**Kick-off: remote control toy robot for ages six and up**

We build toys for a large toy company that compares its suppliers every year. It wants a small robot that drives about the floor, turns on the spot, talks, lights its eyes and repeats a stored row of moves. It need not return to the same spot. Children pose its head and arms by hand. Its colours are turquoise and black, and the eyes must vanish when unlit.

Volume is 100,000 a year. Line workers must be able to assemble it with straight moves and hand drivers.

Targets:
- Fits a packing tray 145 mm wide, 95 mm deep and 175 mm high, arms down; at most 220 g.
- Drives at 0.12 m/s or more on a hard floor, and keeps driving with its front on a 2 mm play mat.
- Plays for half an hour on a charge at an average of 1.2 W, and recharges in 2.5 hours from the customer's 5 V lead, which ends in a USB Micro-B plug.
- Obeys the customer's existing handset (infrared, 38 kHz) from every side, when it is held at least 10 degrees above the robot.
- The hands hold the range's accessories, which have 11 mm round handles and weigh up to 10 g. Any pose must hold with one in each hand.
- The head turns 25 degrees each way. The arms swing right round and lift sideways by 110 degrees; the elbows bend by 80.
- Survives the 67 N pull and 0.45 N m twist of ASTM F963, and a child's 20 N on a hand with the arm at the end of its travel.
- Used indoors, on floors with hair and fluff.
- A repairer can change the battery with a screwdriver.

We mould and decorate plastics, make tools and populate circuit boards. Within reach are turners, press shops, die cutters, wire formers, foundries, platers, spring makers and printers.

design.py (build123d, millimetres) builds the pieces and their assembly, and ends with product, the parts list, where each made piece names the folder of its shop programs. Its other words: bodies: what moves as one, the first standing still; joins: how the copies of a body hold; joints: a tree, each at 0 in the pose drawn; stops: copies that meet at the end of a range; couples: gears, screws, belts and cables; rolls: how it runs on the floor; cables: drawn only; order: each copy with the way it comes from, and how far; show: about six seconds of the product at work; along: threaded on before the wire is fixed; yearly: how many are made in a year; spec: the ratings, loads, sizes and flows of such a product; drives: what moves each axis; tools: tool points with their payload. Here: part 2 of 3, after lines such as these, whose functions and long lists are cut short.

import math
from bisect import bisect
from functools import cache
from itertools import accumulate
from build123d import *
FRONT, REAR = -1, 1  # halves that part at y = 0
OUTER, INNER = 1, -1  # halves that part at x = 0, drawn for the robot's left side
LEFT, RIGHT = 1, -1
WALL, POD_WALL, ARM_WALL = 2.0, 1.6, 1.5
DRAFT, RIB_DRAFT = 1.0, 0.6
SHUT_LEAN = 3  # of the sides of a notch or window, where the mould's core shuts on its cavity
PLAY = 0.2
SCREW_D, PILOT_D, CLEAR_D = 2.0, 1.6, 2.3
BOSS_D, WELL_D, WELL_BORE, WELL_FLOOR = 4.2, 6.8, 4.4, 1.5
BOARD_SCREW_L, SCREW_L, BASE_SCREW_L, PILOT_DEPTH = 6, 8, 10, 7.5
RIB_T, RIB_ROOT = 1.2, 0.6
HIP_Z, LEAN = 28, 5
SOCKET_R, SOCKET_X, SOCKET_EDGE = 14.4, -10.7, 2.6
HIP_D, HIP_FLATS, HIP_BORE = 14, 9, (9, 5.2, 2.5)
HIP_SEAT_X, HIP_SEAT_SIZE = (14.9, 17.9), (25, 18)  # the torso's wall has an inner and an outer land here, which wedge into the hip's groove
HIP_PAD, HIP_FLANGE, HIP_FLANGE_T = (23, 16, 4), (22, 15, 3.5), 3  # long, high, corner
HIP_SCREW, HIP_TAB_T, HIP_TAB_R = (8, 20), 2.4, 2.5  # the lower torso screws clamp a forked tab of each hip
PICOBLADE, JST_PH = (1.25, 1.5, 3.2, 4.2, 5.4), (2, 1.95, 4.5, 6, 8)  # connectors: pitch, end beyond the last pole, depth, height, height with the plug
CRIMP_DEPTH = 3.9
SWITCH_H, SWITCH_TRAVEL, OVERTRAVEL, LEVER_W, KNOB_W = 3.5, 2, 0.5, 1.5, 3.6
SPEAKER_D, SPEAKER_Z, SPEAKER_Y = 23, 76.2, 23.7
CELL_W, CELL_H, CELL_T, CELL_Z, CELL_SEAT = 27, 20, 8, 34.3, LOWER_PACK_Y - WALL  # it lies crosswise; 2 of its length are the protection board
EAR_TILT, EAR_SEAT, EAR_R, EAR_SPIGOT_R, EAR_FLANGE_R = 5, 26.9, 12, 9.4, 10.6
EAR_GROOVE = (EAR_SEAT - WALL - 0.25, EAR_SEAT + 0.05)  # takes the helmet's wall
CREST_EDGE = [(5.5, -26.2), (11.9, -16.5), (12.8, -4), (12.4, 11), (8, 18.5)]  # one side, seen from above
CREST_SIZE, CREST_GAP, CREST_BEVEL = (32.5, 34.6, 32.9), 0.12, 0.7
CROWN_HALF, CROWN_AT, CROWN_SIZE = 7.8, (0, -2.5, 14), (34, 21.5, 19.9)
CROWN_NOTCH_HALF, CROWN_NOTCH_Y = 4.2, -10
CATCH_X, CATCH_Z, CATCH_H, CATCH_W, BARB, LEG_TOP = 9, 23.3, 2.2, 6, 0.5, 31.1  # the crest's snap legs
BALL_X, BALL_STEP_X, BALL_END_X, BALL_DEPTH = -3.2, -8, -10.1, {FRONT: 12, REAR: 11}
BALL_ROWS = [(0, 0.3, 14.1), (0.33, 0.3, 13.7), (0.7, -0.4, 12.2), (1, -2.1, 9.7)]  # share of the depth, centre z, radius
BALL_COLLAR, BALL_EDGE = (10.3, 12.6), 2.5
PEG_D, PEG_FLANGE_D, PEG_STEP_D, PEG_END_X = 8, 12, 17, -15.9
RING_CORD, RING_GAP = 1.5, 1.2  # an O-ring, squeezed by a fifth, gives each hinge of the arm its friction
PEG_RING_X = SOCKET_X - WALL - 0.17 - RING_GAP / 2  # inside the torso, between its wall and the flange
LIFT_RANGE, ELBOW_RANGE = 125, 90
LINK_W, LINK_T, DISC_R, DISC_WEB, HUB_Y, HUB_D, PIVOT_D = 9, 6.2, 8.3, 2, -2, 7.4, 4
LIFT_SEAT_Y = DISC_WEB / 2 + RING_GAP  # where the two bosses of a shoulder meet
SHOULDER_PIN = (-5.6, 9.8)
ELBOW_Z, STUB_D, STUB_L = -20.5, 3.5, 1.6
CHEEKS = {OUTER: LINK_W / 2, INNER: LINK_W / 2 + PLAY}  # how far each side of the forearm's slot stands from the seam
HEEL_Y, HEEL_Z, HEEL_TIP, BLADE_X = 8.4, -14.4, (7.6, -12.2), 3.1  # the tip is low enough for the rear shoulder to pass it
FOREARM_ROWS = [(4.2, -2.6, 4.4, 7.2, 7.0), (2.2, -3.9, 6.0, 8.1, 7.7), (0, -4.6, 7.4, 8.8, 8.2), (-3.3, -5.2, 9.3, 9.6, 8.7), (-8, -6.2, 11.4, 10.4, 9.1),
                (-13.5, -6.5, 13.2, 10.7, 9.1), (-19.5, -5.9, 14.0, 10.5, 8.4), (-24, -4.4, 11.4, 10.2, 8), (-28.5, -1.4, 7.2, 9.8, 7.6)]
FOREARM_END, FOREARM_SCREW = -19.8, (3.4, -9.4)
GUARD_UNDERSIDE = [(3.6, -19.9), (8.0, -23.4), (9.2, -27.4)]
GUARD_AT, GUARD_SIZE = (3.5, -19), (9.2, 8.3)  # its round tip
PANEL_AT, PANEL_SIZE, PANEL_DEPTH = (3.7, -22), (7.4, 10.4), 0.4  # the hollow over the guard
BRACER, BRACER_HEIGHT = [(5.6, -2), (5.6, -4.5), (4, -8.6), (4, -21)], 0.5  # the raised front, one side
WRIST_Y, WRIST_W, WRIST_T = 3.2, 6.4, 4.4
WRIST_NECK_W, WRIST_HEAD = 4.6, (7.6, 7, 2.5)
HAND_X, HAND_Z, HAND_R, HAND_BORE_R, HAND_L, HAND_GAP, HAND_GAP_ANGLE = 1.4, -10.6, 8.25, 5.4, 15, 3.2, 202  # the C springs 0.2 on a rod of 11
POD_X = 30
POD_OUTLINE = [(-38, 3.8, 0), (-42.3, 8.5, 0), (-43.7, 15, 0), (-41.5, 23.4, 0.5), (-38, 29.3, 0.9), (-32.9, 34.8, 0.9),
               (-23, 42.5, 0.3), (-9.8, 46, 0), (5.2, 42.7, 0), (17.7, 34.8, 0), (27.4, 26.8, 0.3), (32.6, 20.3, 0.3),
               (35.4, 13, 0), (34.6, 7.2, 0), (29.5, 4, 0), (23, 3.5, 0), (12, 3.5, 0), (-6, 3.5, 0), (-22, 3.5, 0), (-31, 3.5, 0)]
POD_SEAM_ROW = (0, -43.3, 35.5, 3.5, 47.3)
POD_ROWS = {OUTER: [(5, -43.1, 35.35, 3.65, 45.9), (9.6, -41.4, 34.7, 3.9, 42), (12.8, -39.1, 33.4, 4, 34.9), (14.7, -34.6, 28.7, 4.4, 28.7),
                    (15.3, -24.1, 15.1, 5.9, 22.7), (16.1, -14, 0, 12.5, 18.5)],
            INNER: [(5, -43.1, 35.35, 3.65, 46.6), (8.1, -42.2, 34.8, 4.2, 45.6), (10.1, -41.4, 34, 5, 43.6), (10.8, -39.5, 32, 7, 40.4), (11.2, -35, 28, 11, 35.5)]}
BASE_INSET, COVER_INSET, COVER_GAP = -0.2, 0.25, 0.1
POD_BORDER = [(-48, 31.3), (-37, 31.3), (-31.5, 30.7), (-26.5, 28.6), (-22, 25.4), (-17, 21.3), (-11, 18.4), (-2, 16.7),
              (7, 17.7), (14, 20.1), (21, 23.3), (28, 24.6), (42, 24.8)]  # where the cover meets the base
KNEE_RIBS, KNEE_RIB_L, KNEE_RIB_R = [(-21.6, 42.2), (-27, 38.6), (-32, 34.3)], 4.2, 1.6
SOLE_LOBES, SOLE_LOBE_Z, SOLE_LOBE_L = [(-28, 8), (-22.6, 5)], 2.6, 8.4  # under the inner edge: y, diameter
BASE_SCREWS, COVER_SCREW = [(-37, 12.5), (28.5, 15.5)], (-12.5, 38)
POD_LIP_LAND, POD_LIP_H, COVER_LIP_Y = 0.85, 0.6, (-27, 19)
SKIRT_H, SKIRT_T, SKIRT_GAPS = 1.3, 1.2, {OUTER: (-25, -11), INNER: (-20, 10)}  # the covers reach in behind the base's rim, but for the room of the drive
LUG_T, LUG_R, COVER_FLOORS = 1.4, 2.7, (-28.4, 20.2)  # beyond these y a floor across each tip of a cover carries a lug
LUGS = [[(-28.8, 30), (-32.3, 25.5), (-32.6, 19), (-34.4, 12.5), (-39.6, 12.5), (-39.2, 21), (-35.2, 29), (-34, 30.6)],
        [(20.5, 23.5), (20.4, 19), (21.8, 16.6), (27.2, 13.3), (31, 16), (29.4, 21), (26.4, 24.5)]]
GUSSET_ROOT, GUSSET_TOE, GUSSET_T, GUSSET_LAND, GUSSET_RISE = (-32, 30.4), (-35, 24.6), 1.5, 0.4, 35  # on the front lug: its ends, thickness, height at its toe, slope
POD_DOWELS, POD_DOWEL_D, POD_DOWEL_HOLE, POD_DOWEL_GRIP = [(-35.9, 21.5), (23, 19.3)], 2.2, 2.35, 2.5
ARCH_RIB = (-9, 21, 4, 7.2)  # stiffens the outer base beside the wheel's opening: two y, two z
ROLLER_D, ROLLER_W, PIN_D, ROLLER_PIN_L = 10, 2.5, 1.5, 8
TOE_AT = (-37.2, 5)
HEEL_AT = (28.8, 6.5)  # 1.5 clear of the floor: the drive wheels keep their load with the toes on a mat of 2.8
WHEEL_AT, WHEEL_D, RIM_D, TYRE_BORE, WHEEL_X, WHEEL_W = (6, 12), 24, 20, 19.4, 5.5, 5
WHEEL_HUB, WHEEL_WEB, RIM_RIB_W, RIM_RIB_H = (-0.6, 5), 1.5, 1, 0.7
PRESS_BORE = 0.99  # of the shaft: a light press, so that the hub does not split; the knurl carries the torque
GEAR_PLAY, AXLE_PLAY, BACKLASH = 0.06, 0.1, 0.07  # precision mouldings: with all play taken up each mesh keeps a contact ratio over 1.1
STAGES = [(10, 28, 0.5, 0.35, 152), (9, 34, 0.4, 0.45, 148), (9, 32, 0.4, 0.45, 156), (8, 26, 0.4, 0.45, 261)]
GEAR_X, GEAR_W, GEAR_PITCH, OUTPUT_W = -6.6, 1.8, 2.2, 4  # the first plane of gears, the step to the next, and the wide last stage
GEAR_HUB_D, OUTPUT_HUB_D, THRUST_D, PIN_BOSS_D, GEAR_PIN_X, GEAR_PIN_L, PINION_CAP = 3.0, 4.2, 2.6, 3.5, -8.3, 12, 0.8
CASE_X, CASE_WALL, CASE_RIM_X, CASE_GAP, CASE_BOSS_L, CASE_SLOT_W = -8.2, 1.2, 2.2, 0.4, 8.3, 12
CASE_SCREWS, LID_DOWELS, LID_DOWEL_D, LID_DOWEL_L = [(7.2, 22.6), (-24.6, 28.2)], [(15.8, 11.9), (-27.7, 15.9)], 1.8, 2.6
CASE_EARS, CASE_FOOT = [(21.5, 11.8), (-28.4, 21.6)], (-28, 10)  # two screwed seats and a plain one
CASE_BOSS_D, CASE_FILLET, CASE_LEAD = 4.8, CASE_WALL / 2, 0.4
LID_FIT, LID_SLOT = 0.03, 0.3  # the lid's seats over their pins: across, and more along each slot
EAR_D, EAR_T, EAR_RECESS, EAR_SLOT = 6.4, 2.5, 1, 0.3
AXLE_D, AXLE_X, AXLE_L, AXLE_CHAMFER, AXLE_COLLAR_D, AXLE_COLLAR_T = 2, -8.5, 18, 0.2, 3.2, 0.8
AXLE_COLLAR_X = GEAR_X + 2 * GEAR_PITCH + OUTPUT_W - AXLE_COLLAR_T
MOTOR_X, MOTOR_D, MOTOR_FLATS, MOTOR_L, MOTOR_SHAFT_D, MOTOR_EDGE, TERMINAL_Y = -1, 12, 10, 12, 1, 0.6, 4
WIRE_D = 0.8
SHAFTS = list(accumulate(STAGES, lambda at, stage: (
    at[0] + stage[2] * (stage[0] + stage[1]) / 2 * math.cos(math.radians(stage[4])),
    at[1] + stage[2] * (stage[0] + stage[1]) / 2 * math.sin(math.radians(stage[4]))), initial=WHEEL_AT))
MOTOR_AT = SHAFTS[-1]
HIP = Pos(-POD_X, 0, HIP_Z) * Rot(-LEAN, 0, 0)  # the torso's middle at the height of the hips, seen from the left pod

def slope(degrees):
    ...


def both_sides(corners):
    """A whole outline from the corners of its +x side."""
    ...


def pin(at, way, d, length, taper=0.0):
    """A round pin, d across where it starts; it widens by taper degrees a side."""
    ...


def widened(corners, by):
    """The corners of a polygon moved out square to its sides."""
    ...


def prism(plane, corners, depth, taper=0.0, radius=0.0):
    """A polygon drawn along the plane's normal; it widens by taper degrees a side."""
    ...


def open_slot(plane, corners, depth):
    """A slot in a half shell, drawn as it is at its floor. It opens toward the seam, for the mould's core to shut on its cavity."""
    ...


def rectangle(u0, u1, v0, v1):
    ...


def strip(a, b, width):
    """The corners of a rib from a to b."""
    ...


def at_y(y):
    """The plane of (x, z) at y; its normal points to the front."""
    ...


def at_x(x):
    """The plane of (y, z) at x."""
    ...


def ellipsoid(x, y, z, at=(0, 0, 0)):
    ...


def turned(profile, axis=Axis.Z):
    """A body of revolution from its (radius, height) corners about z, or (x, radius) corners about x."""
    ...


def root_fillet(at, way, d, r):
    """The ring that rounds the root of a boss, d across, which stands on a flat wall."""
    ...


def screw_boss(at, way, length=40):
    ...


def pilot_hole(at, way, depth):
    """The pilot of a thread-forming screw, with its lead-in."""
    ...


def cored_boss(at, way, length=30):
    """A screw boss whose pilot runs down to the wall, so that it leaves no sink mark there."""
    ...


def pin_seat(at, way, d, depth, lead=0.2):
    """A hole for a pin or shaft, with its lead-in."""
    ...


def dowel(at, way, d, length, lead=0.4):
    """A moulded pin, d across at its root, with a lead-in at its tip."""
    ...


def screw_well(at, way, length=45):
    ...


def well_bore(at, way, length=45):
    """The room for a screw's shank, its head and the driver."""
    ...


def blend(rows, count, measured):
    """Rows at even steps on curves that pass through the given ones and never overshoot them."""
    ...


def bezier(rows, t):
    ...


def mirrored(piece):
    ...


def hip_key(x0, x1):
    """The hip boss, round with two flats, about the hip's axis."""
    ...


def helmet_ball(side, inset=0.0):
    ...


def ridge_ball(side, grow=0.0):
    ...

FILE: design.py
def make_crest():
    with BuildPart() as crown:
        add(prism(Plane.XY.offset(36), rectangle(-CROWN_HALF + 0.8, CROWN_HALF - 0.8, -20, 20), -10, 12))
        add(ellipsoid(*CROWN_SIZE, CROWN_AT), mode=Mode.INTERSECT)
        add(prism(Plane.XY.offset(26), rectangle(-CROWN_NOTCH_HALF + 1.2, CROWN_NOTCH_HALF - 1.2, -25, CROWN_NOTCH_Y - 1.2), 11, 10), mode=Mode.SUBTRACT)
    with BuildPart() as crest:
        add(prism(Plane.XY.offset(14), both_sides(CREST_EDGE), 23, -3, 2))
        add(ellipsoid(*CREST_SIZE), mode=Mode.INTERSECT)
        fillet(crest.faces().sort_by(Axis.Z)[-1].edges(), CREST_BEVEL)
        add(crown.part)
        add([helmet_ball(FRONT, -CREST_GAP), ridge_ball(FRONT, CREST_GAP)], mode=Mode.SUBTRACT)
        # Snap legs
        for hand in (LEFT, RIGHT):
            leg = [(-1.6, LEG_TOP), (0, LEG_TOP), (0, CATCH_Z + CATCH_H), (-BARB, CATCH_Z + CATCH_H - 0.7), (-BARB, CATCH_Z), (0, CATCH_Z), (0, CATCH_Z - 0.6),
                   (-BARB - 0.1, CATCH_Z - 2.2), (-1.45, CATCH_Z - 2.2)]
            with BuildPart(mode=Mode.PRIVATE) as snap:
                add(prism(at_y(CATCH_W), [(hand * (CATCH_X + u), v) for u, v in leg], 2 * CATCH_W))
                add(prism(Plane.XY.offset(34), rectangle(-12, 12, -CATCH_W / 2, CATCH_W / 2), -14, -RIB_DRAFT), mode=Mode.INTERSECT)
            add(snap.part)
    return crest.part


def make_ear():
    """A ring and a domed centre, on a spigot whose flange lies behind the helmet's wall."""
    (behind, back), bore = EAR_GROOVE, EAR_SPIGOT_R - 1.4
    with BuildPart() as ear:
        with BuildSketch(Plane.XZ):
            with BuildLine():
                Polyline((0, back + 3.3), (bore - 0.1, back + 2.0), (bore, behind - 1.2), (EAR_FLANGE_R - 0.3, behind - 1.2), (EAR_FLANGE_R, behind - 0.9), (EAR_FLANGE_R, behind),
                         (EAR_SPIGOT_R, behind), (EAR_SPIGOT_R, back), (EAR_R, back), (EAR_R - 0.1, back + 1.7))
                ThreePointArc((EAR_R - 0.1, back + 1.7), (EAR_R - 0.5, back + 2.6), (EAR_R - 1.4, back + 3))
                Line((EAR_R - 1.4, back + 3), (8.9, back + 3.1))
                ThreePointArc((8.9, back + 3.1), (8, back + 4.1), (7, back + 3.9))
                RadiusArc((7, back + 3.9), (0, back + 4.9), -25)
                Line((0, back + 4.9), (0, back + 3.3))
            make_face()
        revolve(axis=Axis.Z)
    return ear.part


# ---------------------------------------------------------------- arm

@cache
def shoulder_hull(side, inset=0.0):
    """A half shoulder as a solid body; with an inset, the room inside it."""
    with BuildPart() as hull:
        for share, z, radius in BALL_ROWS:
            r, y = radius - inset * (1 - 0.3 * share), side * share * (BALL_DEPTH[side] - inset)
            step = BALL_STEP_X + inset + abs(y) * slope(2)
            with BuildSketch(at_y(y)):
                with BuildLine():
                    ThreePointArc((BALL_X, z - r), (BALL_X + r, z), (BALL_X, z + r))
                    Polyline((BALL_X, z + r), (step, z + r - 0.3), (step, z - r + 0.3), (BALL_X, z - r))
                make_face()
        loft()
        if not inset:
            fillet(hull.faces().sort_by(Axis.Y)[0 if side == FRONT else -1].edges().sort_by(Axis.X)[1:], BALL_EDGE)
        with BuildPart(mode=Mode.PRIVATE) as collar:
            with BuildSketch(at_x(BALL_END_X + inset)):
                Ellipse(BALL_COLLAR[0] - inset, BALL_COLLAR[1] - inset)
            extrude(amount=BALL_STEP_X - BALL_END_X + 1)
            split(bisect_by=Plane.XZ, keep=Keep.TOP if side == FRONT else Keep.BOTTOM)
            split(bisect_by=Plane(origin=(BALL_END_X + inset, 0, 0), z_dir=(1, -side * slope(DRAFT), 0)), keep=Keep.TOP)
        add(collar.part)
    return hull.part


def shoulder_slot(side):
    """The slot that the link swings in; its ends are the stops."""
    half, lift = LINK_W / 2 - 0.05, math.radians(LIFT_RANGE)
    along, across = Vector(math.sin(lift), -math.cos(lift)), Vector(math.cos(lift), math.sin(lift))
    corners = [(-half, -2), (-half, -18), (20, -18), (20, 18), tuple(along * 16 + across * half)[:2], tuple(along * 2 + across * half)[:2]]
    return open_slot(Plane.XZ, corners, -side * (LINK_T / 2 + PLAY))


def shoulder_half(side):
    way = (0, side, 0)
    (x, z), floor = SHOULDER_PIN, BALL_DEPTH[side] - WALL
    with BuildPart() as room:
        add(shoulder_hull(side, ARM_WALL))
        if side == FRONT:
            split(bisect_by=at_y(-floor), keep=Keep.BOTTOM)
    with BuildPart() as half:
        add(shoulder_hull(side))
        add(room.part, mode=Mode.SUBTRACT)
        add(shoulder_slot(side), mode=Mode.SUBTRACT)
        # Half of the peg that the torso holds: a step bears on the torso, and the flange on the O-ring inside it
        root, step, behind = BALL_END_X + 0.8, SOCKET_X - 0.13, PEG_RING_X - RING_GAP / 2
        with BuildSketch(Plane.XZ):
            Polygon((PEG_END_X, 0), (root, 0), (root, PEG_STEP_D / 2), (step + 0.06, PEG_STEP_D / 2), (step, PEG_D / 2), (behind + 0.01, PEG_D / 2),
                    (behind - 0.02, PEG_FLANGE_D / 2), (PEG_END_X + 0.17, PEG_FLANGE_D / 2), align=None)
        revolve(axis=Axis((0, 0, 0), (-side, 0, 0)), revolution_arc=180)
        # The screw draws the rear boss onto the pivot's end; the link and its O-ring lie between that boss and four ribs. A pin clocks the halves
        with BuildPart(mode=Mode.PRIVATE) as post:
            add(pin((x, 0, z), way, 3.4, BALL_DEPTH[side], DRAFT))
            add(shoulder_hull(side, ARM_WALL / 2), mode=Mode.INTERSECT)
        add(post.part)
        if side == FRONT:
            add(pin((0, LIFT_SEAT_Y, 0), way, PIVOT_D, LIFT_SEAT_Y + floor, RIB_DRAFT))
            add([prism(at_y(HUB_Y), strip(end, -Vector(end), RIB_T), floor + HUB_Y, RIB_DRAFT) for end in ((HUB_D / 2, 0), (0, HUB_D / 2))])
            add(pilot_hole((0, LIFT_SEAT_Y, 0), way, LIFT_SEAT_Y + floor), mode=Mode.SUBTRACT)
            add(pin((x, 1.8, z), way, 1.4, 1.8, DRAFT))
        else:
            add(pin((0, LIFT_SEAT_Y, 0), way, PIVOT_D + 2 * RING_CORD, BALL_DEPTH[side] - LIFT_SEAT_Y - 0.8, DRAFT))
            add(well_bore((0, LIFT_SEAT_Y, 0), way), mode=Mode.SUBTRACT)
            add(pin((x, 2.4, z), (0, -1, 0), 1.55, 2.5, DRAFT), mode=Mode.SUBTRACT)
    return half.part


@cache
def make_left_shoulder_front():
    return shoulder_half(FRONT)


@cache
def make_left_shoulder_rear():
    return shoulder_half(REAR)


def make_right_shoulder_front():
    return mirrored(make_left_shoulder_front())


def make_right_shoulder_rear():
    return mirrored(make_left_shoulder_rear())


def link_channel():
    """The upper arm is hollow from behind."""
    half, top, bottom = LINK_W / 2 - 2.1, -DISC_R - 0.4, ELBOW_Z - 1.2
    corners = [(1 - half, bottom), (half, bottom), (half, top), (-half, top), (-half, ELBOW_Z + 7), (1 - half, ELBOW_Z + 5)]
    return prism(at_y(1.6 - LINK_T / 2), corners, -12, RIB_DRAFT)


@cache
def make_left_link():
    """The upper arm: a disc in the shoulder, a channel, two stubs for the elbow, and a heel that stops it straight."""
    half, r = LINK_W / 2 - 0.05, LINK_T / 2
    with BuildPart() as outline:
        with BuildSketch(at_x(-12)):
            with BuildLine():
                Polyline((-r, ELBOW_Z), (-r, 10), (r, 10), (r, HEEL_Z), (HEEL_Y, HEEL_Z - 0.2), (HEEL_Y, ELBOW_Z - r + 0.1), (0, ELBOW_Z - r))
                RadiusArc((0, ELBOW_Z - r), (-r, ELBOW_Z), r)
            make_face()
        extrude(amount=24)
    with BuildPart() as link:
        with BuildSketch(Plane.XZ) as front_view:
            Circle(DISC_R)
            Rectangle(2 * half, 26, align=(Align.CENTER, Align.MAX))
        extrude(front_view.sketch, amount=r + 0.5, taper=RIB_DRAFT)
        extrude(front_view.sketch, amount=-HEEL_Y - 0.5, taper=RIB_DRAFT)
        add(outline.part, mode=Mode.INTERSECT)
        # The blade of the heel, on the outer side
        blade = [(r + 0.8, HEEL_Z - 1), (HEEL_Y, HEEL_Z - 1), (HEEL_Y, HEEL_TIP[1] - 1.4), HEEL_TIP, (HEEL_TIP[0] - 0.8, HEEL_TIP[1] - 0.2)]
        add(prism(at_x(BLADE_X), blade, 1.2))
        # Cored from both faces round the hub, and from behind along the channel
        add([pin((0, side * DISC_WEB / 2, 0), (0, side, 0), 2 * DISC_R - 3.2, r, DRAFT) for side in (FRONT, REAR)], mode=Mode.SUBTRACT)
        add(pin((0, HUB_Y, 0), (0, 1, 0), HUB_D, -HUB_Y, DRAFT))
        add([pin((0, 0, 0), (0, side, 0), PIVOT_D + PLAY, r, DRAFT) for side in (FRONT, REAR)], mode=Mode.SUBTRACT)
        add(link_channel(), mode=Mode.SUBTRACT)
        # The elbow's stubs, with a friction pad on the outer side and room for an O-ring on the inner
        for side in (FRONT, REAR):
            add(prism(Plane.XZ, rectangle(-LINK_W, RING_GAP - CHEEKS[INNER], ELBOW_Z - 5, ELBOW_Z + 3.5), -side * 10, RIB_DRAFT), mode=Mode.SUBTRACT)
        add(pin((half - 0.5, 0, ELBOW_Z), (1, 0, 0), LINK_T - 0.4, CHEEKS[OUTER] - half + 0.5))
        for side, cheek in CHEEKS.items():
            tip, stub = cheek + STUB_L, STUB_D / 2
            add(Pos(0, 0, ELBOW_Z) * turned([(side * x, y) for x, y in ((3, 0), (3, stub), (tip - 0.25, stub), (tip, stub - 0.25), (tip, 0))], Axis.X))
    return link.part


def make_right_link():
    return mirrored(make_left_link())


@cache
def forearm_hull(side, inset=0.0):
    """A half forearm as a solid body, with chamfered corners and a crowned face; with an inset, a body under its skin."""
    sections = []
    for z, front, rear, outer, inner in blend(FOREARM_ROWS, 10, 1):
        front, rear, depth = front + inset, rear - inset, (outer if side == OUTER else inner) - inset
        corner = 0.13 * (rear - front)
        flank = [(0, front, z), (side * 0.56 * depth, front + 0.2, z), (side * 0.84 * depth, front + corner, z)]
        other = [(x, front + rear - y, z) for x, y, z in reversed(flank)]
        crown = Edge.make_three_point_arc(flank[-1], (side * depth, (front + rear) / 2, z), other[0])
        lines = [Edge.make_line(a, b) for a, b in zip([*other, *flank], [*other[1:], *flank])]
        sections.append(Wire([crown, *lines]))
    return Solid.make_loft(sections)


def hand_room(side):
    """What is cut from the forearm's end: all of the inner half, and of the outer half what lies inside the guard."""
    if side == OUTER:
        edge = [(-1, FOREARM_END + 0.15), *GUARD_UNDERSIDE, (13, GUARD_UNDERSIDE[-1][1] + 0.2), (13, -32), (-1, -32)]
    else:
        edge = [(1, FOREARM_END), (-13, FOREARM_END + 0.3), (-13, -32), (1, -32)]
    return prism(at_y(20), edge, 30)


def forearm_room(side, inset):
    with BuildPart() as room:
        add(forearm_hull(side, inset))
        add(prism(at_x(0), rectangle(-20, 20, FOREARM_END + inset, -LINK_T / 2 - 0.05 - inset), side * 12, -DRAFT), mode=Mode.INTERSECT)
    return room.part


def forearm_openings(side):
    """The elbow's slot, the hollow in its floor that clears the link's eye and the O-ring, its bearing, and the wrist's seat."""
    slot = open_slot(at_x(0), rectangle(-12, 16, -LINK_T / 2, 6), side * CHEEKS[side])
    hollow = pin((0, 0, 0), (side, 0, 0), STUB_D + 2 * RING_CORD + 3 * PLAY, CHEEKS[side], -RIB_DRAFT)
    bearing = pin((0, 0, 0), (side, 0, 0), STUB_D + PLAY, CHEEKS[side] + STUB_L + PLAY)
    half = (WRIST_T + PLAY) / 2
    wrist = prism(at_x(0), rectangle(WRIST_Y - half, WRIST_Y + half, FOREARM_END - 0.3, FOREARM_END + ARM_WALL + 0.3), side * (WRIST_NECK_W + PLAY) / 2)
    return [slot, hollow, bearing, wrist]


def forearm_half(side):
    way, (y, z) = (side, 0, 0), FOREARM_SCREW
    with BuildPart() as room:
        add(forearm_room(side, ARM_WALL))
        add((screw_boss if side == OUTER else screw_well)((0, y, z), way, 12), mode=Mode.SUBTRACT)
    with BuildPart() as half:
        add(forearm_hull(side))
        with BuildPart(mode=Mode.PRIVATE) as bracer:
            add(prism(Plane.XZ, [(side * x, z) for x, z in ((0, BRACER[0][1]), *BRACER, (0, BRACER[-1][1]))], 10))
            add(forearm_hull(side, -BRACER_HEIGHT), mode=Mode.INTERSECT)
        add(bracer.part)
        if side == OUTER:
            with BuildPart(mode=Mode.PRIVATE) as panel:
                with BuildSketch(at_x(6)):
                    with Locations(PANEL_AT):
                        Ellipse(*PANEL_SIZE)
                extrude(amount=6)
                add(forearm_hull(side, PANEL_DEPTH), mode=Mode.SUBTRACT)
            add(panel.part, mode=Mode.SUBTRACT)
            with BuildSketch(at_x(0)):
                with Locations((GUARD_AT[0], FOREARM_END - 0.6)):
                    Rectangle(30, 12, align=(Align.CENTER, Align.MAX))
                with Locations(GUARD_AT):
                    Ellipse(*GUARD_SIZE, mode=Mode.SUBTRACT)
            extrude(amount=12, mode=Mode.SUBTRACT)
        split(bisect_by=Plane(origin=(0, 0, FOREARM_ROWS[0][0] - 0.05), z_dir=(side * slope(DRAFT), 0, 1)), keep=Keep.BOTTOM)
        add(hand_room(side), mode=Mode.SUBTRACT)
        add(room.part, mode=Mode.SUBTRACT)
        add(forearm_openings(side), mode=Mode.SUBTRACT)
        if side == OUTER:
            add(pilot_hole((0, y, z), way, 8), mode=Mode.SUBTRACT)
        else:
            add(well_bore((0, y, z), way), mode=Mode.SUBTRACT)
    return half.part


@cache
def make_left_forearm_outer():
    return forearm_half(OUTER)


@cache
def make_left_forearm_inner():
    return forearm_half(INNER)


def make_right_forearm_outer():
    return mirrored(make_left_forearm_outer())


def make_right_forearm_inner():
    return mirrored(make_left_forearm_inner())


def make_hand():
    """A C-shaped grip on a stem with a square neck and a flat head; its origin is where the stem leaves the forearm."""
    with BuildPart() as ring:
        with BuildSketch(Plane.XY):
            with BuildLine():
                lean, end = HAND_L / 2 * slope(DRAFT), HAND_L / 2
                edge = [(HAND_R, 0), (HAND_R - lean, end - 0.5), (HAND_R - lean - 0.5, end), (HAND_BORE_R + lean + 0.4, end), (HAND_BORE_R + lean, end - 0.4), (HAND_BORE_R, 0)]
                Polyline(*edge, *((r, -y) for r, y in edge[-2:0:-1]), close=True)
            make_face()
        revolve(axis=Axis.Y)
        for side in (FRONT, REAR):
            gap = strip((0, 0), (12 * math.cos(math.radians(HAND_GAP_ANGLE)), 12 * math.sin(math.radians(HAND_GAP_ANGLE))), HAND_GAP)
            add(prism(Plane.XZ, gap, -side * HAND_L, DRAFT), mode=Mode.SUBTRACT)
    with BuildPart() as hand:
        add(Pos(HAND_X, 0, HAND_Z) * ring.part)
        head, root = ARM_WALL + PLAY, HAND_Z + HAND_R - 1.9
        stem = [(WRIST_W / 2, root), (WRIST_W / 2, -PLAY / 4), (WRIST_NECK_W / 2, -PLAY / 4), (WRIST_NECK_W / 2, head)]
        add(prism(at_y(WRIST_T / 2), both_sides(stem), WRIST_T))
        with Locations((0, 0, head)):
            Box(*WRIST_HEAD, align=(Align.CENTER, Align.CENTER, Align.MIN))
    return hand.part


# ---------------------------------------------------------------- pod

def pod_section(side, inset, base, t=0, row=POD_SEAM_ROW):
    """The outline of one row, inset under the skin; the black base stands a little prouder round the toe and heel."""
    (_, y0, y1, z0, z1), (depth, front, rear, bottom, top) = POD_SEAM_ROW, row
    corners, points = [(y, z) for y, z, _ in POD_OUTLINE], []
    steps = [0, *accumulate(math.dist(a, b) for a, b in zip(corners, corners[1:] + corners[:1]))]
    for y, z in corners:
        u, v = (2 * y - y0 - y1) / (y1 - y0), (2 * z - z0 - z1) / (z1 - z0)
        rounder = 1 + t ** 2.5 * (side == OUTER) * (1 / math.hypot(u, v) - 1)
        points.append(Vector(side * depth * (1 - inset / POD_ROWS[side][-1][0]), (front + rear + u * rounder * (rear - front)) / 2, (bottom + top + v * rounder * (top - bottom)) / 2))
    outward = [(b - a).normalized().cross(Vector(-1, 0, 0)) for a, b in zip(points[-1:] + points, points[1:] + points[:1])]
    moved = [p + n * ((base * proud - inset) * (1 - t ** 3)) for p, n, (_, _, proud) in zip(points, outward, POD_OUTLINE)]
    return Wire([Edge.make_spline(moved, periodic=True, parameters=steps)])


@cache
def pod_hull(side, inset, base=False):
    """A half pod as a solid body, inset under its skin."""
    sections = [pod_section(side, inset, base), *(pod_section(side, inset, base, k / 9, bezier(POD_ROWS[side], k / 9)) for k in range(10))]
    with BuildPart() as hull:
        add([Solid.make_loft(sections[:2], ruled=True), Solid.make_loft(sections[1:])])
    return hull.part


def pod_lip(side, base):
    """Along the seam: the lip of an outer half, or the rebate for it in an inner half."""
    skin, play = BASE_INSET if base else COVER_INSET, 0.1 * (side == INNER)
    outside, inside = (Face(pod_section(OUTER, skin + inset, base)) for inset in (POD_LIP_LAND - play, POD_WALL - 0.08 + 3 * play))
    with BuildPart() as lip:
        extrude(outside - inside, amount=POD_LIP_H + play, dir=(-1, 0, 0))
        if not base:
            add(prism(at_x(1), rectangle(COVER_LIP_Y[0] - 3 * play, COVER_LIP_Y[1] + 3 * play, 20, 50), -3), mode=Mode.INTERSECT)
    return lip.part


def above_border(side, lift):
    """All that lies higher than the border between base and cover; it rises a little outward, for draft."""
    with BuildPart() as above:
        with BuildSketch(at_x(-side)):
            with BuildLine():
                edge = [(y, z + lift) for y, z in POD_BORDER]
                Spline(edge)
                Polyline(edge[-1], (edge[-1][0], 55), (edge[0][0], 55), edge[0])
            make_face()
        extrude(amount=POD_X, dir=(side, 0, slope(RIB_DRAFT)))
    return above.part


def pod_openings(side):
    """Where the rollers, the wheel and the gear case stand out of the base."""
    way = (side, 0, 0)
    rollers = [pin((-side, *at), way, ROLLER_D + 0.74, ROLLER_W / 2 + 1.15, -DRAFT) for at in (TOE_AT, HEEL_AT)]
    if side == OUTER:
        return [*rollers, Pos(-1, *WHEEL_AT) * bead(side, WHEEL_D / 2 + 1.2, WHEEL_X + WHEEL_W + 1.7, 1.4, SHUT_LEAN)]
    square_edges = prism(at_x(0), rectangle(WHEEL_AT[0] - CASE_SLOT_W / 2, WHEEL_AT[0] + CASE_SLOT_W / 2, 0, WHEEL_AT[1]), CASE_X - 0.2, -SHUT_LEAN)
    return [*rollers, pin((0, *WHEEL_AT), way, 2 * (chamber_radii()[0] + CASE_WALL + 0.4), 0.2 - CASE_X, -DRAFT), square_edges]


def dowel_hole(at, way, depth):
    """A drafted hole for a dowel of the pod, with its lead-in."""
    r, lead = POD_DOWEL_HOLE / 2, 0.3
    return Plane(origin=at, z_dir=way) * turned([(0, 0), (r + lead, 0), (r, lead), (r - depth * slope(RIB_DRAFT), depth), (0, depth)])


def pod_base(side):
    way = (side, 0, 0)
    with BuildPart() as room:
        add(pod_hull(side, BASE_INSET + POD_WALL, True))
        add([pin((0, *at), way, PIN_BOSS_D, 20, DRAFT) for at in (TOE_AT, HEEL_AT)], mode=Mode.SUBTRACT)
        if side == OUTER:
            add([cored_boss((LUG_T, *at), way) for at in BASE_SCREWS], mode=Mode.SUBTRACT)
            # Posts of the dowels, three seats of the gear case, and a post behind the motor
            add([pin((LUG_T, *at), way, POD_DOWEL_D + 0.6, 20, RIB_DRAFT) for at in POD_DOWELS], mode=Mode.SUBTRACT)
            add([*(cored_boss((CASE_RIM_X - EAR_RECESS, *at), way) for at in CASE_EARS), cored_boss((CASE_RIM_X, *CASE_FOOT), way)], mode=Mode.SUBTRACT)
            add(pin((MOTOR_X + MOTOR_L + 1.1, *MOTOR_AT), way, 3, 6, DRAFT), mode=Mode.SUBTRACT)
            add(prism(at_x(WHEEL_X + WHEEL_W + 0.7), rectangle(*ARCH_RIB), 6, RIB_DRAFT), mode=Mode.SUBTRACT)
        else:
            add([screw_well((-LUG_T, *at), way, 20) for at in BASE_SCREWS], mode=Mode.SUBTRACT)
            add([screw_boss((-LUG_T, *at), way, 20) - dowel_hole((-LUG_T, *at), way, 21) for at in POD_DOWELS], mode=Mode.SUBTRACT)
    with BuildPart() as base:
        add(pod_hull(side, BASE_INSET, True))
        add(room.part, mode=Mode.SUBTRACT)
        add(pod_lip(side, True), mode=Mode.ADD if side == OUTER else Mode.SUBTRACT)
        if side == INNER:
            add([well_bore((-LUG_T, *at), way) for at in BASE_SCREWS], mode=Mode.SUBTRACT)
        add([pin_seat((side * ROLLER_W / 2, *at), way, PIN_D + PLAY / 2, (ROLLER_PIN_L - ROLLER_W) / 2 + PLAY, 0.35) for at in (TOE_AT, HEEL_AT)], mode=Mode.SUBTRACT)
        add(pod_openings(side), mode=Mode.SUBTRACT)
        add(above_border(side, 0), mode=Mode.SUBTRACT)
        if side == OUTER:
            # Two dowels pass through both covers' lugs into the inner base
            add([dowel((LUG_T, *at), (-1, 0, 0), POD_DOWEL_D, 2 * LUG_T + POD_DOWEL_GRIP) for at in POD_DOWELS])
        else:
            with BuildPart(mode=Mode.PRIVATE) as lobes:
                add([Pos(0, y, SOLE_LOBE_Z + d / 2) * bead(side, d / 2, SOLE_LOBE_L, 1) for y, d in SOLE_LOBES])
                add(pod_hull(side, BASE_INSET + POD_LIP_LAND / 2, True), mode=Mode.SUBTRACT)
            add(lobes.part)
    return base.part


def hip_groove():
    """The x of the flange's face, whose ends touch the drafted inner land, and of the pad's."""
    inner, outer = HIP_SEAT_X
    return inner - HIP_FLANGE[0] / 2 * slope(RIB_DRAFT), outer


def hip_boss():
    """Pad, keyed neck and flange, which embrace the torso's wall all round, and the forked tab that a torso screw clamps."""
    (inner, outer), (x, z) = hip_groove(), HIP_SCREW
    z, half, tip = z - HIP_Z, HIP_TAB_T / 2 - 0.03, x - HIP_TAB_R
    with BuildPart() as boss:
        with BuildSketch(at_x(outer)):
            RectangleRounded(*HIP_PAD)
        extrude(amount=8, taper=-DRAFT)
        add(hip_key(inner, outer))
        with BuildSketch(at_x(inner)):
            RectangleRounded(*HIP_FLANGE)
        extrude(amount=-HIP_FLANGE_T, taper=DRAFT)
        add(prism(at_x(tip), rectangle(-half, half, z - HIP_TAB_R, z + HIP_TAB_R), inner - tip, RIB_DRAFT))
        with BuildSketch(Plane.XZ):
            with Locations((tip, z)):
                SlotCenterToCenter(2 * HIP_TAB_R, CLEAR_D)
        extrude(amount=HIP_TAB_T, both=True, mode=Mode.SUBTRACT)
    return HIP * boss.part


def hip_bore(grow=0.0):
    """The way of the motor's wires and their plug."""
    long, high, corner = HIP_BORE
    return HIP * prism(at_x(POD_X - 8), widened(rectangle(-long / 2, long / 2, -high / 2, high / 2), grow), -12, RIB_DRAFT, corner + grow)


def bead(side, r, length, edge, taper=DRAFT):
    """A round bead that runs out from the seam."""
    with BuildPart() as rib:
        add(pin((0, 0, 0), (side, 0, 0), 2 * r, length, -taper))
        fillet(rib.edges().filter_by(GeomType.CIRCLE).sort_by(Axis.X)[-1 if side == OUTER else 0], edge)
    return rib.part


def skirt(side):
    """The tongue of a cover, which lies behind the rim of the base, and the floors across its tips."""
    inset = BASE_INSET + POD_WALL + COVER_GAP
    with BuildPart() as inside:
        add(pod_hull(side, inset + SKIRT_T))
        add(prism(at_x(0), rectangle(*COVER_FLOORS, 0, 50), side * 20, -SHUT_LEAN), mode=Mode.INTERSECT)
    with BuildPart() as band:
        add(above_border(side, -SKIRT_H))
        add(above_border(side, SKIRT_H), mode=Mode.SUBTRACT)
        add(prism(at_x(0), rectangle(*SKIRT_GAPS[side], 0, 50), side * 20, -RIB_DRAFT), mode=Mode.SUBTRACT)
        add(pod_hull(side, inset, True), mode=Mode.INTERSECT)
        add(inside.part, mode=Mode.SUBTRACT)
    return band.part


def lug_gusset(side):
    """Braces the long front lug against the floor of the cover's tip, and runs out above the dowel's boss."""
    along = (Vector(0, *GUSSET_ROOT) - Vector(0, *GUSSET_TOE)).normalized()
    back = Plane(origin=(side * (LUG_T + GUSSET_LAND), *GUSSET_TOE), z_dir=Vector(side, 0, 0) - along * slope(GUSSET_RISE))
    with BuildPart() as gusset:
        add(prism(at_x(0), strip(GUSSET_ROOT, GUSSET_TOE, GUSSET_T), side * 20, -RIB_DRAFT))
        split(bisect_by=back, keep=Keep.BOTTOM)
    return gusset.part

def pod_cover(side):
    way = (side, 0, 0)
    with BuildPart() as room:
        add(pod_hull(side, COVER_INSET + POD_WALL))
        add((screw_boss if side == OUTER else screw_well)((0, *COVER_SCREW), way, 20), mode=Mode.SUBTRACT)
    with BuildPart() as cover:
        add(pod_hull(side, COVER_INSET))
        if side == INNER:
            add(hip_boss())
        for y, z in KNEE_RIBS:
            add(Pos(0, y, z) * bead(side, KNEE_RIB_R, KNEE_RIB_L, KNEE_RIB_R - 0.4))
        add(room.part, mode=Mode.SUBTRACT)
        add(above_border(side, COVER_GAP), mode=Mode.INTERSECT)
        add(pod_lip(side, False), mode=Mode.ADD if side == OUTER else Mode.SUBTRACT)
        add(skirt(side))
        # The lugs reach down to the base's dowels and screws
        with BuildSketch(at_x(0)):
            for lug in LUGS:
                Polygon(*lug, align=None)
            with Locations(*BASE_SCREWS):
                Circle(LUG_R)
                Circle(CLEAR_D / 2, mode=Mode.SUBTRACT)
            with Locations(*POD_DOWELS):
                Circle(POD_DOWEL_HOLE / 2, mode=Mode.SUBTRACT)
            with Locations(TOE_AT):
                Circle(ROLLER_D / 2 + 0.35, mode=Mode.SUBTRACT)
        extrude(amount=side * LUG_T)
        add(lug_gusset(side))
        if side == OUTER:
            add(pilot_hole((0, *COVER_SCREW), way, PILOT_DEPTH), mode=Mode.SUBTRACT)
        else:
            add(well_bore((0, *COVER_SCREW), way), mode=Mode.SUBTRACT)
            add(hip_bore(), mode=Mode.SUBTRACT)
    return cover.part


@cache
def make_left_base_outer():
    return pod_base(OUTER)


@cache
def make_left_base_inner():
    return pod_base(INNER)


@cache
def make_left_cover_outer():
    return pod_cover(OUTER)


@cache
def make_left_cover_inner():
    return pod_cover(INNER)


def make_right_base_outer():
    return mirrored(make_left_base_outer())


def make_right_base_inner():
    return mirrored(make_left_base_inner())


def make_right_cover_outer():
    return mirrored(make_left_cover_outer())


def make_right_cover_inner():
    return mirrored(make_left_cover_inner())


def make_roller():
    with BuildPart() as roller:
        Cylinder(ROLLER_D / 2, ROLLER_W)
        fillet(roller.edges().filter_by(GeomType.CIRCLE), 0.8)
        Hole((PIN_D + PLAY) / 2)
    return roller.part


# ---------------------------------------------------------------- wheel drive

def tip_radius(teeth, module, shift):
    return module * (teeth / 2 + 1 + shift - 0.15 * (shift > 0))


def gear_face(teeth, module, shift):
    """Involute teeth of 20 degrees, one of them on +x. Pinions are shifted out; their gears are shifted in and have round roots."""
    pitch, angle = module * teeth / 2, math.radians(20)
    base, root, tip = pitch * math.cos(angle), pitch + module * (shift - (1.25 if shift > 0 else 0.95)), tip_radius(teeth, module, shift)
    involute = lambda a: math.tan(a) - a
    thick = (math.pi / 2 + 2 * shift * math.tan(angle) - BACKLASH / module / 2) / teeth + involute(angle)
    half = lambda r: thick - involute(math.acos(min(base / r, 1)))
    point = lambda r, a: (r * math.cos(a), r * math.sin(a))
    start, edges = max(base, root), []
    foot, bottom = half(start) * (start / root if shift < 0 else 1), root - 0.3 * module * (shift < 0)
    for k in range(teeth):
        middle, step = 2 * math.pi * k / teeth, 2 * math.pi / teeth
        for hand in (-1, 1):
            edges.append(Edge.make_three_point_arc(*(point(r, middle + hand * half(r)) for r in (start, (start + tip) / 2, tip))))
            if root < start:
                edges.append(Edge.make_line(point(root, middle + hand * foot), point(start, middle + hand * half(start))))
        edges.append(Edge.make_line(point(tip, middle - half(tip)), point(tip, middle + half(tip))))
        edges.append(Edge.make_three_point_arc(point(root, middle + foot), point(bottom, middle + step / 2), point(root, middle + step - foot)))
    face = Face(Wire(edges))
    return face if face.normal_at().Z > 0 else -face


def pinion_teeth(stage):
    teeth, _, module, shift, _ = STAGES[stage]
    return gear_face(teeth, module, shift)


def gear_teeth(stage):
    _, teeth, module, shift, _ = STAGES[stage]
    return gear_face(teeth, module, -shift)


def bore(d, z0, z1, lead=0.15):
    """A hole along z with a lead-in at each end."""
    return turned([(0, z0), (d / 2 + lead, z0), (d / 2, z0 + lead), (d / 2, z1 - lead), (d / 2 + lead, z1), (0, z1)])


def gear_plane(k):
    """Where the k-th plane of gears begins, from the first."""
    return k * GEAR_PITCH


def gear_top(k):
    """Where the k-th plane of gears ends; the last is the wide one."""
    return gear_plane(k) + (OUTPUT_W if k == 2 else GEAR_W)


def compound_gear(stage, gear_at, pinion_at):
    """The gear of one stage with the pinion of the next; it runs free on its pin."""
    low = gear_plane(pinion_at) if pinion_at < gear_at else gear_top(gear_at)
    high = gear_plane(gear_at) if pinion_at < gear_at else gear_top(pinion_at)
    with BuildPart() as gear:
        extrude(Pos(0, 0, gear_plane(gear_at)) * gear_teeth(stage), amount=GEAR_W)
        extrude(Pos(0, 0, low) * pinion_teeth(stage - 1), amount=high - low)
        if min(gear_at, pinion_at):
            with BuildSketch():
                Circle(GEAR_HUB_D / 2)
            extrude(amount=gear_plane(gear_at))
        add(bore(PIN_D + GEAR_PLAY, 0, max(high, gear_top(gear_at)), 0.1), mode=Mode.SUBTRACT)
    return gear.part


def make_first_gear():
    return compound_gear(3, 1, 0)


def make_second_gear():
    return compound_gear(2, 0, 1)


def make_third_gear():
    return compound_gear(1, 1, 2)


def make_output_gear():
    """Pressed over the axle's knurl up to its collar; the web is cored out round the hub."""
    top, collar, hub, rim = gear_top(2), AXLE_COLLAR_X - GEAR_X, OUTPUT_HUB_D / 2, 5
    with BuildPart() as gear:
        extrude(Pos(0, 0, gear_plane(2)) * gear_teeth(0), amount=OUTPUT_W)
        add(pin((0, 0, 0), (0, 0, 1), OUTPUT_HUB_D - 0.1, gear_plane(2), RIB_DRAFT))
        add(turned([(0, collar), (hub, collar), (hub + 0.1, top - OUTPUT_W / 2), (rim - 0.1, top - OUTPUT_W / 2), (rim, top), (0, top)]), mode=Mode.SUBTRACT)
        add(bore(AXLE_D * PRESS_BORE, 0, collar), mode=Mode.SUBTRACT)
    return gear.part


def make_pinion():
    """Pressed over the knurl of the motor's shaft until the shaft meets the floor of its blind bore."""
    with BuildPart() as pinion:
        extrude(Pos(0, 0, -PINION_CAP) * pinion_teeth(3), amount=GEAR_PITCH + PINION_CAP)
        add(pin_seat((0, 0, GEAR_PITCH), (0, 0, -1), MOTOR_SHAFT_D * PRESS_BORE, GEAR_PITCH, 0.15), mode=Mode.SUBTRACT)
    return pinion.part


def gear_turns():
    """How far each shaft is turned as drawn, so that a tooth of each pinion stands in a gap of its gear."""
    turns = [0.0]
    for pinion, gear, _, _, bearing in STAGES:
        turns.append(bearing + 180 + 180 / pinion + (bearing - turns[-1]) * gear / pinion)
    return [turn % 360 for turn in turns]


def axle_profile():
    """Radius and height of its corners."""
    r, c, collar, low = AXLE_D / 2, AXLE_CHAMFER, AXLE_COLLAR_D / 2, AXLE_COLLAR_X - AXLE_X
    high = low + AXLE_COLLAR_T
    return [(0, 0), (r - c, 0), (r, c), (r, low), (collar - c, low), (collar, low + c), (collar, high - c), (collar - c, high), (r, high), (r, AXLE_L - c), (r - c, AXLE_L), (0, AXLE_L)]


def make_axle():
    """Steel wire with an upset collar, knurled to 2.06 under the output gear and under the wheel. Its inner end stands out of the case and takes the press."""
    with BuildPart() as axle:
        add(turned(axle_profile()))
    return axle.part


def make_wheel():
    """Hub, web, and a rim with a rib that keeps the tyre on; z runs outward from the rim's inner face. The axle ends on the floor of a blind bore."""
    r, (low, high), middle = RIM_D / 2, WHEEL_HUB, WHEEL_W / 2
    inner = [(2.4, middle - WHEEL_WEB / 2), (r - 1.4, middle - WHEEL_WEB / 2), (r - 1.3, 0), (r - 0.35, 0), (r, 0.4),
             (r, middle - RIM_RIB_W / 2), (r + RIM_RIB_H, middle - RIM_RIB_W / 2 + 0.1)]
    with BuildPart() as wheel:
        add(turned([(0, low), (2.3, low), *inner, *((x, WHEEL_W - z) for x, z in reversed(inner)), (2.35, high), (0, high)]))
        add(pin_seat((0, 0, low), (0, 0, 1), AXLE_D * PRESS_BORE, AXLE_X + AXLE_L - WHEEL_X - low, 0.3), mode=Mode.SUBTRACT)
    return wheel.part


def make_tyre():
    """Drawn as moulded; it is stretched onto the rim, whose rib lies in its groove."""
    with BuildPart() as tyre:
        with BuildSketch(Plane.XZ) as section:
            Polygon(*rectangle(TYRE_BORE / 2, WHEEL_D / 2, 0, WHEEL_W), align=None)
            fillet(section.vertices().group_by(Axis.X)[-1], 0.7)
            with Locations((TYRE_BORE / 2, WHEEL_W / 2)):
                Rectangle(2 * RIM_RIB_H + PLAY, RIM_RIB_W + PLAY, mode=Mode.SUBTRACT)
        revolve(axis=Axis.Z)
    return tyre.part


def chamber_radii():
    """The room in the gear case round each shaft, from the wheel to the motor."""
    return [*(tip_radius(gear, module, -shift) + CASE_GAP for _, gear, module, shift, _ in STAGES), MOTOR_D / 2 + CASE_WALL + 0.3]


def case_outline(grow, bosses=(), blend=CASE_FILLET):
    """The chambers widened by grow, with bosses as (centre, radius), and a radius wherever two of them meet."""
    with BuildSketch() as lobes:
        for at, r in (*zip(SHAFTS, (r + grow for r in chamber_radii())), *bosses):
            with Locations(at):
                Circle(r + blend)
    return Face(lobes.face().outer_wire().offset_2d(-blend))


def case_cup(outline, x, edge):
    """An outline drawn with draft from the case's rim to x, where its edge is rounded."""
    with BuildPart() as cup:
        extrude(at_x(CASE_RIM_X) * outline, amount=CASE_RIM_X - x, dir=(-1, 0, 0), taper=RIB_DRAFT)
        if edge:
            fillet(cup.faces().sort_by(Axis.X)[0].edges(), edge)
    return cup.part


@cache
def make_left_gear_case():
    floor, pad, out, inward = CASE_X + CASE_WALL, GEAR_X - 0.1, (1, 0, 0), (-1, 0, 0)
    rear, front = CASE_EARS
    with BuildPart() as case:
        add(case_cup(case_outline(CASE_WALL), CASE_X, CASE_FILLET + CASE_WALL))
        add(case_cup(case_outline(CASE_WALL, [(at, CASE_BOSS_D / 2) for at in CASE_SCREWS]), CASE_RIM_X - CASE_BOSS_L, 0))
        # Ears and foot, on webs that also carry the lid's dowels
        with BuildSketch(at_x(CASE_RIM_X)):
            with Locations(*CASE_EARS, CASE_FOOT):
                Circle(EAR_D / 2)
            Polygon(*strip(WHEEL_AT, rear, 4), align=None)
            Polygon((front[0] - 2, front[1]), (CASE_FOOT[0] - 2, CASE_FOOT[1]), (MOTOR_AT[0], CASE_FOOT[1]), (MOTOR_AT[0], front[1]), align=None)
        extrude(amount=-EAR_T)
        add([dowel((CASE_RIM_X, *at), out, LID_DOWEL_D, LID_DOWEL_L) for at in LID_DOWELS])
        add(case_cup(case_outline(0, blend=CASE_FILLET + CASE_WALL), floor, CASE_FILLET), mode=Mode.SUBTRACT)
        # The chamfer leads the lid's cup in and clears the radius at its root
        add(pin((CASE_RIM_X, *MOTOR_AT), inward, 2 * (chamber_radii()[-1] + CASE_LEAD), 2 * CASE_LEAD, -45), mode=Mode.SUBTRACT)
        # The gear pins are pressed into their seats; each thrust pad is small enough for the neighbouring gear's tips to pass it
        for at in SHAFTS[1:-1]:
            add([pin((GEAR_PIN_X - 0.8, *at), out, PIN_BOSS_D, floor - GEAR_PIN_X + 0.8), pin((floor, *at), out, THRUST_D, pad - floor)])
            add(root_fillet((CASE_X, *at), inward, PIN_BOSS_D, CASE_FILLET))
            add(pin_seat((pad, *at), inward, PIN_D * PRESS_BORE, pad - GEAR_PIN_X), mode=Mode.SUBTRACT)
        add(pin((floor, *WHEEL_AT), out, OUTPUT_HUB_D, pad - floor))
        add(pin_seat((pad, *WHEEL_AT), inward, AXLE_D + AXLE_PLAY, 3, 0.3), mode=Mode.SUBTRACT)
        add([pilot_hole((CASE_RIM_X, *at), inward, PILOT_DEPTH) for at in CASE_SCREWS], mode=Mode.SUBTRACT)
        # The ears fit over two bosses of the base: the one by the wheel locates the case, the other is a slot
        with BuildSketch(at_x(CASE_RIM_X)):
            with Locations(rear):
                Circle((BOSS_D + PLAY / 2) / 2)
            with Locations(front):
                SlotOverall(BOSS_D + PLAY / 2 + EAR_SLOT, BOSS_D + PLAY / 2)
        extrude(amount=-EAR_RECESS, mode=Mode.SUBTRACT)
        add([pin((CASE_RIM_X, *at), inward, CLEAR_D, EAR_T) for at in CASE_EARS], mode=Mode.SUBTRACT)
    return case.part


def motor_section(grow=0.0):
    with BuildSketch() as section:
        Circle(MOTOR_D / 2 + grow)
        Rectangle(2 * MOTOR_D, MOTOR_FLATS + 2 * grow, mode=Mode.INTERSECT)
    return section.sketch


def motor_cup(grow, x0, x1, taper, edge=0.0):
    """The motor's section between two x, as wide as grow says at x0; the edge of its floor is rounded."""
    with BuildPart() as cup:
        extrude(at_x(x0) * Pos(*MOTOR_AT) * motor_section(grow), amount=x1 - x0, taper=taper)
        if edge:
            fillet(cup.faces().sort_by(Axis.X)[0].edges(), edge)
    return cup.part


def lid_slot(x, at, d, depth, lead=0.3):
    """A seat for a pin or dowel, with its lead-in. It is a slot that points at the lid's one round seat, so that lid and case may shrink differently."""
    bearing = math.degrees(math.atan2(at[1] - SHAFTS[1][1], at[0] - SHAFTS[1][0]))
    with BuildPart() as seat:
        for width, length, taper in ((d, depth, 0), (d + 2 * lead, lead, 45)):
            with BuildSketch(at_x(x)):
                with Locations(at):
                    SlotOverall(width + LID_SLOT, width, rotation=bearing)
            extrude(amount=length, taper=taper)
    return seat.part


@cache
def make_left_gear_lid():
    top, out, cup_floor, seat_end = CASE_RIM_X + CASE_WALL, (1, 0, 0), MOTOR_X - CASE_WALL, GEAR_PIN_X + GEAR_PIN_L + PLAY
    with BuildPart() as lid:
        with BuildSketch(at_x(CASE_RIM_X)):
            add(case_outline(CASE_WALL, [*((at, CASE_BOSS_D / 2) for at in CASE_SCREWS), *((at, 2.1 + LID_SLOT / 2) for at in LID_DOWELS)]))
            with Locations(*CASE_SCREWS):
                Circle(CLEAR_D / 2, mode=Mode.SUBTRACT)
        extrude(amount=CASE_WALL)
        # The cup that the motor is pressed into, with a web to the second gear's seat
        add([motor_cup(CASE_WALL, CASE_RIM_X, cup_floor, RIB_DRAFT, MOTOR_EDGE + CASE_WALL), motor_cup(CASE_WALL, top, 6, RIB_DRAFT)])
        fillet([edge for face in lid.faces().filter_by(Axis.X) for root in face.inner_wires() if root.length > 3 * MOTOR_D for edge in root.edges()], CASE_FILLET)
        add(prism(at_x(cup_floor + 0.5), strip(SHAFTS[2], MOTOR_AT, 3), seat_end + 0.3 - cup_floor, RIB_DRAFT))
        # Seats of the gear pins, each narrowing down to its gear. The third gear's is round and locates the lid; the others and the dowels' are slots
        for at, plane in zip(SHAFTS[1:-1], (2, 1, 1)):
            face, slotted = GEAR_X + gear_top(plane) + 0.15, at != SHAFTS[1]
            r, end = PIN_BOSS_D / 2, seat_end + 0.8 - face
            add(Plane(origin=(face, *at), z_dir=out) * turned([(0, 0), ((THRUST_D + slotted * LID_SLOT) / 2, 0), (r, 0.6), (r + 0.05, CASE_RIM_X + CASE_WALL / 2 - face), (r, end), (0, end)]))
            add(root_fillet((top, *at), out, PIN_BOSS_D, CASE_FILLET))
            if slotted:
                add(root_fillet((CASE_RIM_X, *at), (-1, 0, 0), PIN_BOSS_D, CASE_FILLET))
            add(lid_slot(face, at, PIN_D + LID_FIT, seat_end - face) if slotted else pin_seat((face, *at), out, PIN_D + LID_FIT, seat_end - face, 0.3), mode=Mode.SUBTRACT)
        add([lid_slot(CASE_RIM_X, at, LID_DOWEL_D + LID_FIT, CASE_WALL) for at in LID_DOWELS], mode=Mode.SUBTRACT)
        # The axle's bearing
        add([pin((CASE_RIM_X - 0.25, *WHEEL_AT), out, OUTPUT_HUB_D, 2.6), root_fillet((top, *WHEEL_AT), out, OUTPUT_HUB_D, CASE_FILLET)])
        add(pin_seat((CASE_RIM_X - 0.25, *WHEEL_AT), out, AXLE_D + AXLE_PLAY, 4, 0.3), mode=Mode.SUBTRACT)
        add(motor_cup(-0.03, MOTOR_X, 7, -RIB_DRAFT, MOTOR_EDGE), mode=Mode.SUBTRACT)
        add(pin((cup_floor, *MOTOR_AT), out, 4.7, CASE_WALL), mode=Mode.SUBTRACT)
    return lid.part


def make_right_gear_case():
    return mirrored(make_left_gear_case())


def make_right_gear_lid():
    return mirrored(make_left_gear_lid())


# ---------------------------------------------------------------- bought parts

ON_FLOOR = (Align.CENTER, Align.CENTER, Align.MIN)


def make_screw(length):
    """Pan head screw for plastics."""
    with BuildPart() as screw:
        add(turned([(0, -length), (0.2, -length), (SCREW_D / 2, 1.6 - length), (SCREW_D / 2, 0), (1.9, 0), (1.9, 0.96), (1.3, 1.66), (0, 1.66)]))
        with BuildSketch(Plane.XY.offset(1.66)):
            Rectangle(1.9, 0.45)
            Rectangle(0.45, 1.9)
        extrude(amount=-0.9, mode=Mode.SUBTRACT)
    return screw.part


def make_dowel(length):
    with BuildPart() as dowel:
        Cylinder(PIN_D / 2, length, align=ON_FLOOR)
        chamfer(dowel.edges().filter_by(GeomType.CIRCLE), 0.15)
    return dowel.part


def make_o_ring(bore):
    with BuildPart() as ring:
        Torus((bore + RING_CORD) / 2, RING_CORD / 2)
    return ring.part


def make_motor():
    """The drawn can of an N10 motor, with its two solder tags; the shaft leaves along +z."""
    with BuildPart() as motor:
        extrude(motor_section(), amount=-MOTOR_L)
        fillet(motor.faces().sort_by(Axis.Z)[-1].edges(), MOTOR_EDGE)
        with Locations((0, 0, -MOTOR_L - 0.8)):
            Cylinder(2, MOTOR_L + 1.4, align=ON_FLOOR)
        with Locations((TERMINAL_Y, 0, -MOTOR_L - 1.3), (-TERMINAL_Y, 0, -MOTOR_L - 1.3)):
            Box(0.4, 1.6, 1.3, align=ON_FLOOR)
        with Locations((0, 0, -MOTOR_L)):
            Cylinder(MOTOR_SHAFT_D / 2 + 0.02, MOTOR_L + 1, align=ON_FLOOR, mode=Mode.SUBTRACT)
    return motor.part


def make_motor_shaft():
    """Its end has a straight knurl."""
    with BuildPart() as shaft:
        with Locations((0, 0, 0.1 - MOTOR_L)):
            Cylinder(MOTOR_SHAFT_D / 2, MOTOR_L + 3.4, align=ON_FLOOR)
        with BuildSketch(Plane.XY.offset(1.5)):
            with PolarLocations(MOTOR_SHAFT_D / 2 - 0.04, 10):
                RegularPolygon(0.06, 4)
        extrude(amount=1.7)
    return shaft.part


def make_capacitor():
    """A bead capacitor whose leads are bent to the motor's tags."""
    with BuildPart() as capacitor:
        with BuildSketch():
            with Locations((0, -3.6)):
                RectangleRounded(3.4, 2.4, 0.8)
        extrude(amount=0.6, both=True)
        with BuildSketch():
            Polygon(*both_sides([(TERMINAL_Y - 0.2, -3.4), (TERMINAL_Y - 0.2, -0.8), (TERMINAL_Y + 0.2, -0.8), (TERMINAL_Y + 0.2, -3.8)])[::-1], align=None)
        extrude(amount=0.2, both=True)
    return capacitor.part


def make_cell():
    """A pouch cell, 802025, with its protection board and thermistor taped to the -x end."""
    with BuildPart() as cell:
        Box(CELL_W, CELL_H, CELL_T, align=ON_FLOOR)
        fillet(cell.edges().filter_by(Axis.X), 1.2)
    return cell.part


def make_speaker():
    """Its face is z = 0; frame, magnet and solder pads lie behind it."""
    with BuildPart() as speaker:
        add(turned([(0, 0.6), (SPEAKER_D / 2 - 1.8, 0.3), (SPEAKER_D / 2 - 1.6, 0), (SPEAKER_D / 2, 0), (SPEAKER_D / 2, 2), (6, 2), (6, 3.4), (0, 3.4)]))
        with Locations((2.5, 8.8, 2), (-2.5, 8.8, 2)):
            Box(2.4, 2, 0.4, align=ON_FLOOR)
    return speaker.part


def socket_width(poles, kind):
    pitch, end, *_ = kind
    return pitch * (poles - 1) + 2 * end


def make_socket(poles, kind=PICOBLADE):
    """Upright wire-to-board socket, Molex PicoBlade 53047 or JST PH, with its keyway."""
    width, (_, _, depth, height, _) = socket_width(poles, kind), kind
    with BuildPart() as socket:
        Box(width, depth, height, align=ON_FLOOR)
        with BuildSketch(Plane.XY.offset(height)):
            Rectangle(width - 1.1, depth - 1)
            with Locations((0, depth / 2 - 0.4)):
                Rectangle(0.8, 1)
        extrude(amount=1.2 - height, mode=Mode.SUBTRACT)
    return socket.part


def make_plug(poles, kind=PICOBLADE):
    """Crimp housing, Molex PicoBlade 51021 or JST PHR, with its key; it is drawn where it sits in its socket."""
    width, (pitch, _, depth, height, top) = socket_width(poles, kind), kind
    with BuildPart() as plug:
        with BuildSketch(Plane.XY.offset(1.2)):
            Rectangle(width - 1.07, depth - 1)
            with Locations((0, depth / 2 - 0.5)):
                Rectangle(0.7, 0.8)
        extrude(amount=height - 1.2)
        with Locations((0, 0, height)):
            Box(width - 0.1, depth - 0.2, top - height, align=ON_FLOOR)
        with BuildSketch(Plane.XY.offset(top)):
            with GridLocations(pitch, 0, poles, 1):
                Rectangle(WIRE_D + 0.1, WIRE_D + 0.4)
        extrude(amount=-CRIMP_DEPTH, mode=Mode.SUBTRACT)
    return plug.part


def make_switch():
    """Slide switch, C&K JS202011CQN."""
    with BuildPart() as switch:
        Box(9, 3.6, SWITCH_H, align=ON_FLOOR)
        with Locations((0, 0, 1)):
            Box(4.6 + SWITCH_TRAVEL, 2.7, 1.7, align=ON_FLOOR, mode=Mode.SUBTRACT)
            Box(LEVER_W + SWITCH_TRAVEL + 0.1, LEVER_W + 0.1, SWITCH_H, align=ON_FLOOR, mode=Mode.SUBTRACT)
    return switch.part


def make_switch_lever():
    with BuildPart() as lever:
        with Locations((0, 0, 1.05)):
            Box(4.5, 2.6, 1.6, align=ON_FLOOR)
            Box(LEVER_W, LEVER_W, SWITCH_H + 0.95, align=ON_FLOOR)
    return lever.part


def make_usb_socket():
    """Upright USB Micro-B receptacle; its mouth has the standard's 6.9 x 1.85."""
    mouth = both_sides([(3.45, 0.92), (3.45, -0.18), (2.7, -0.93)])
    with BuildPart() as socket:
        add(prism(Plane.XY, widened(mouth, 0.3), 6.5))
        add(prism(Plane.XY.offset(3), mouth, 4), mode=Mode.SUBTRACT)
        with Locations((0, 0.3, 3)):
            Box(5, 0.6, 2.7, align=ON_FLOOR)
    return socket.part


def make_eye_lamp():
    with BuildPart() as lamp:
        Cylinder(1.9, 1, align=ON_FLOOR)
        Cylinder(1.5, 5.2, align=ON_FLOOR)
        fillet(lamp.edges().sort_by(Axis.Z)[-1], 1.4)
    return lamp.part
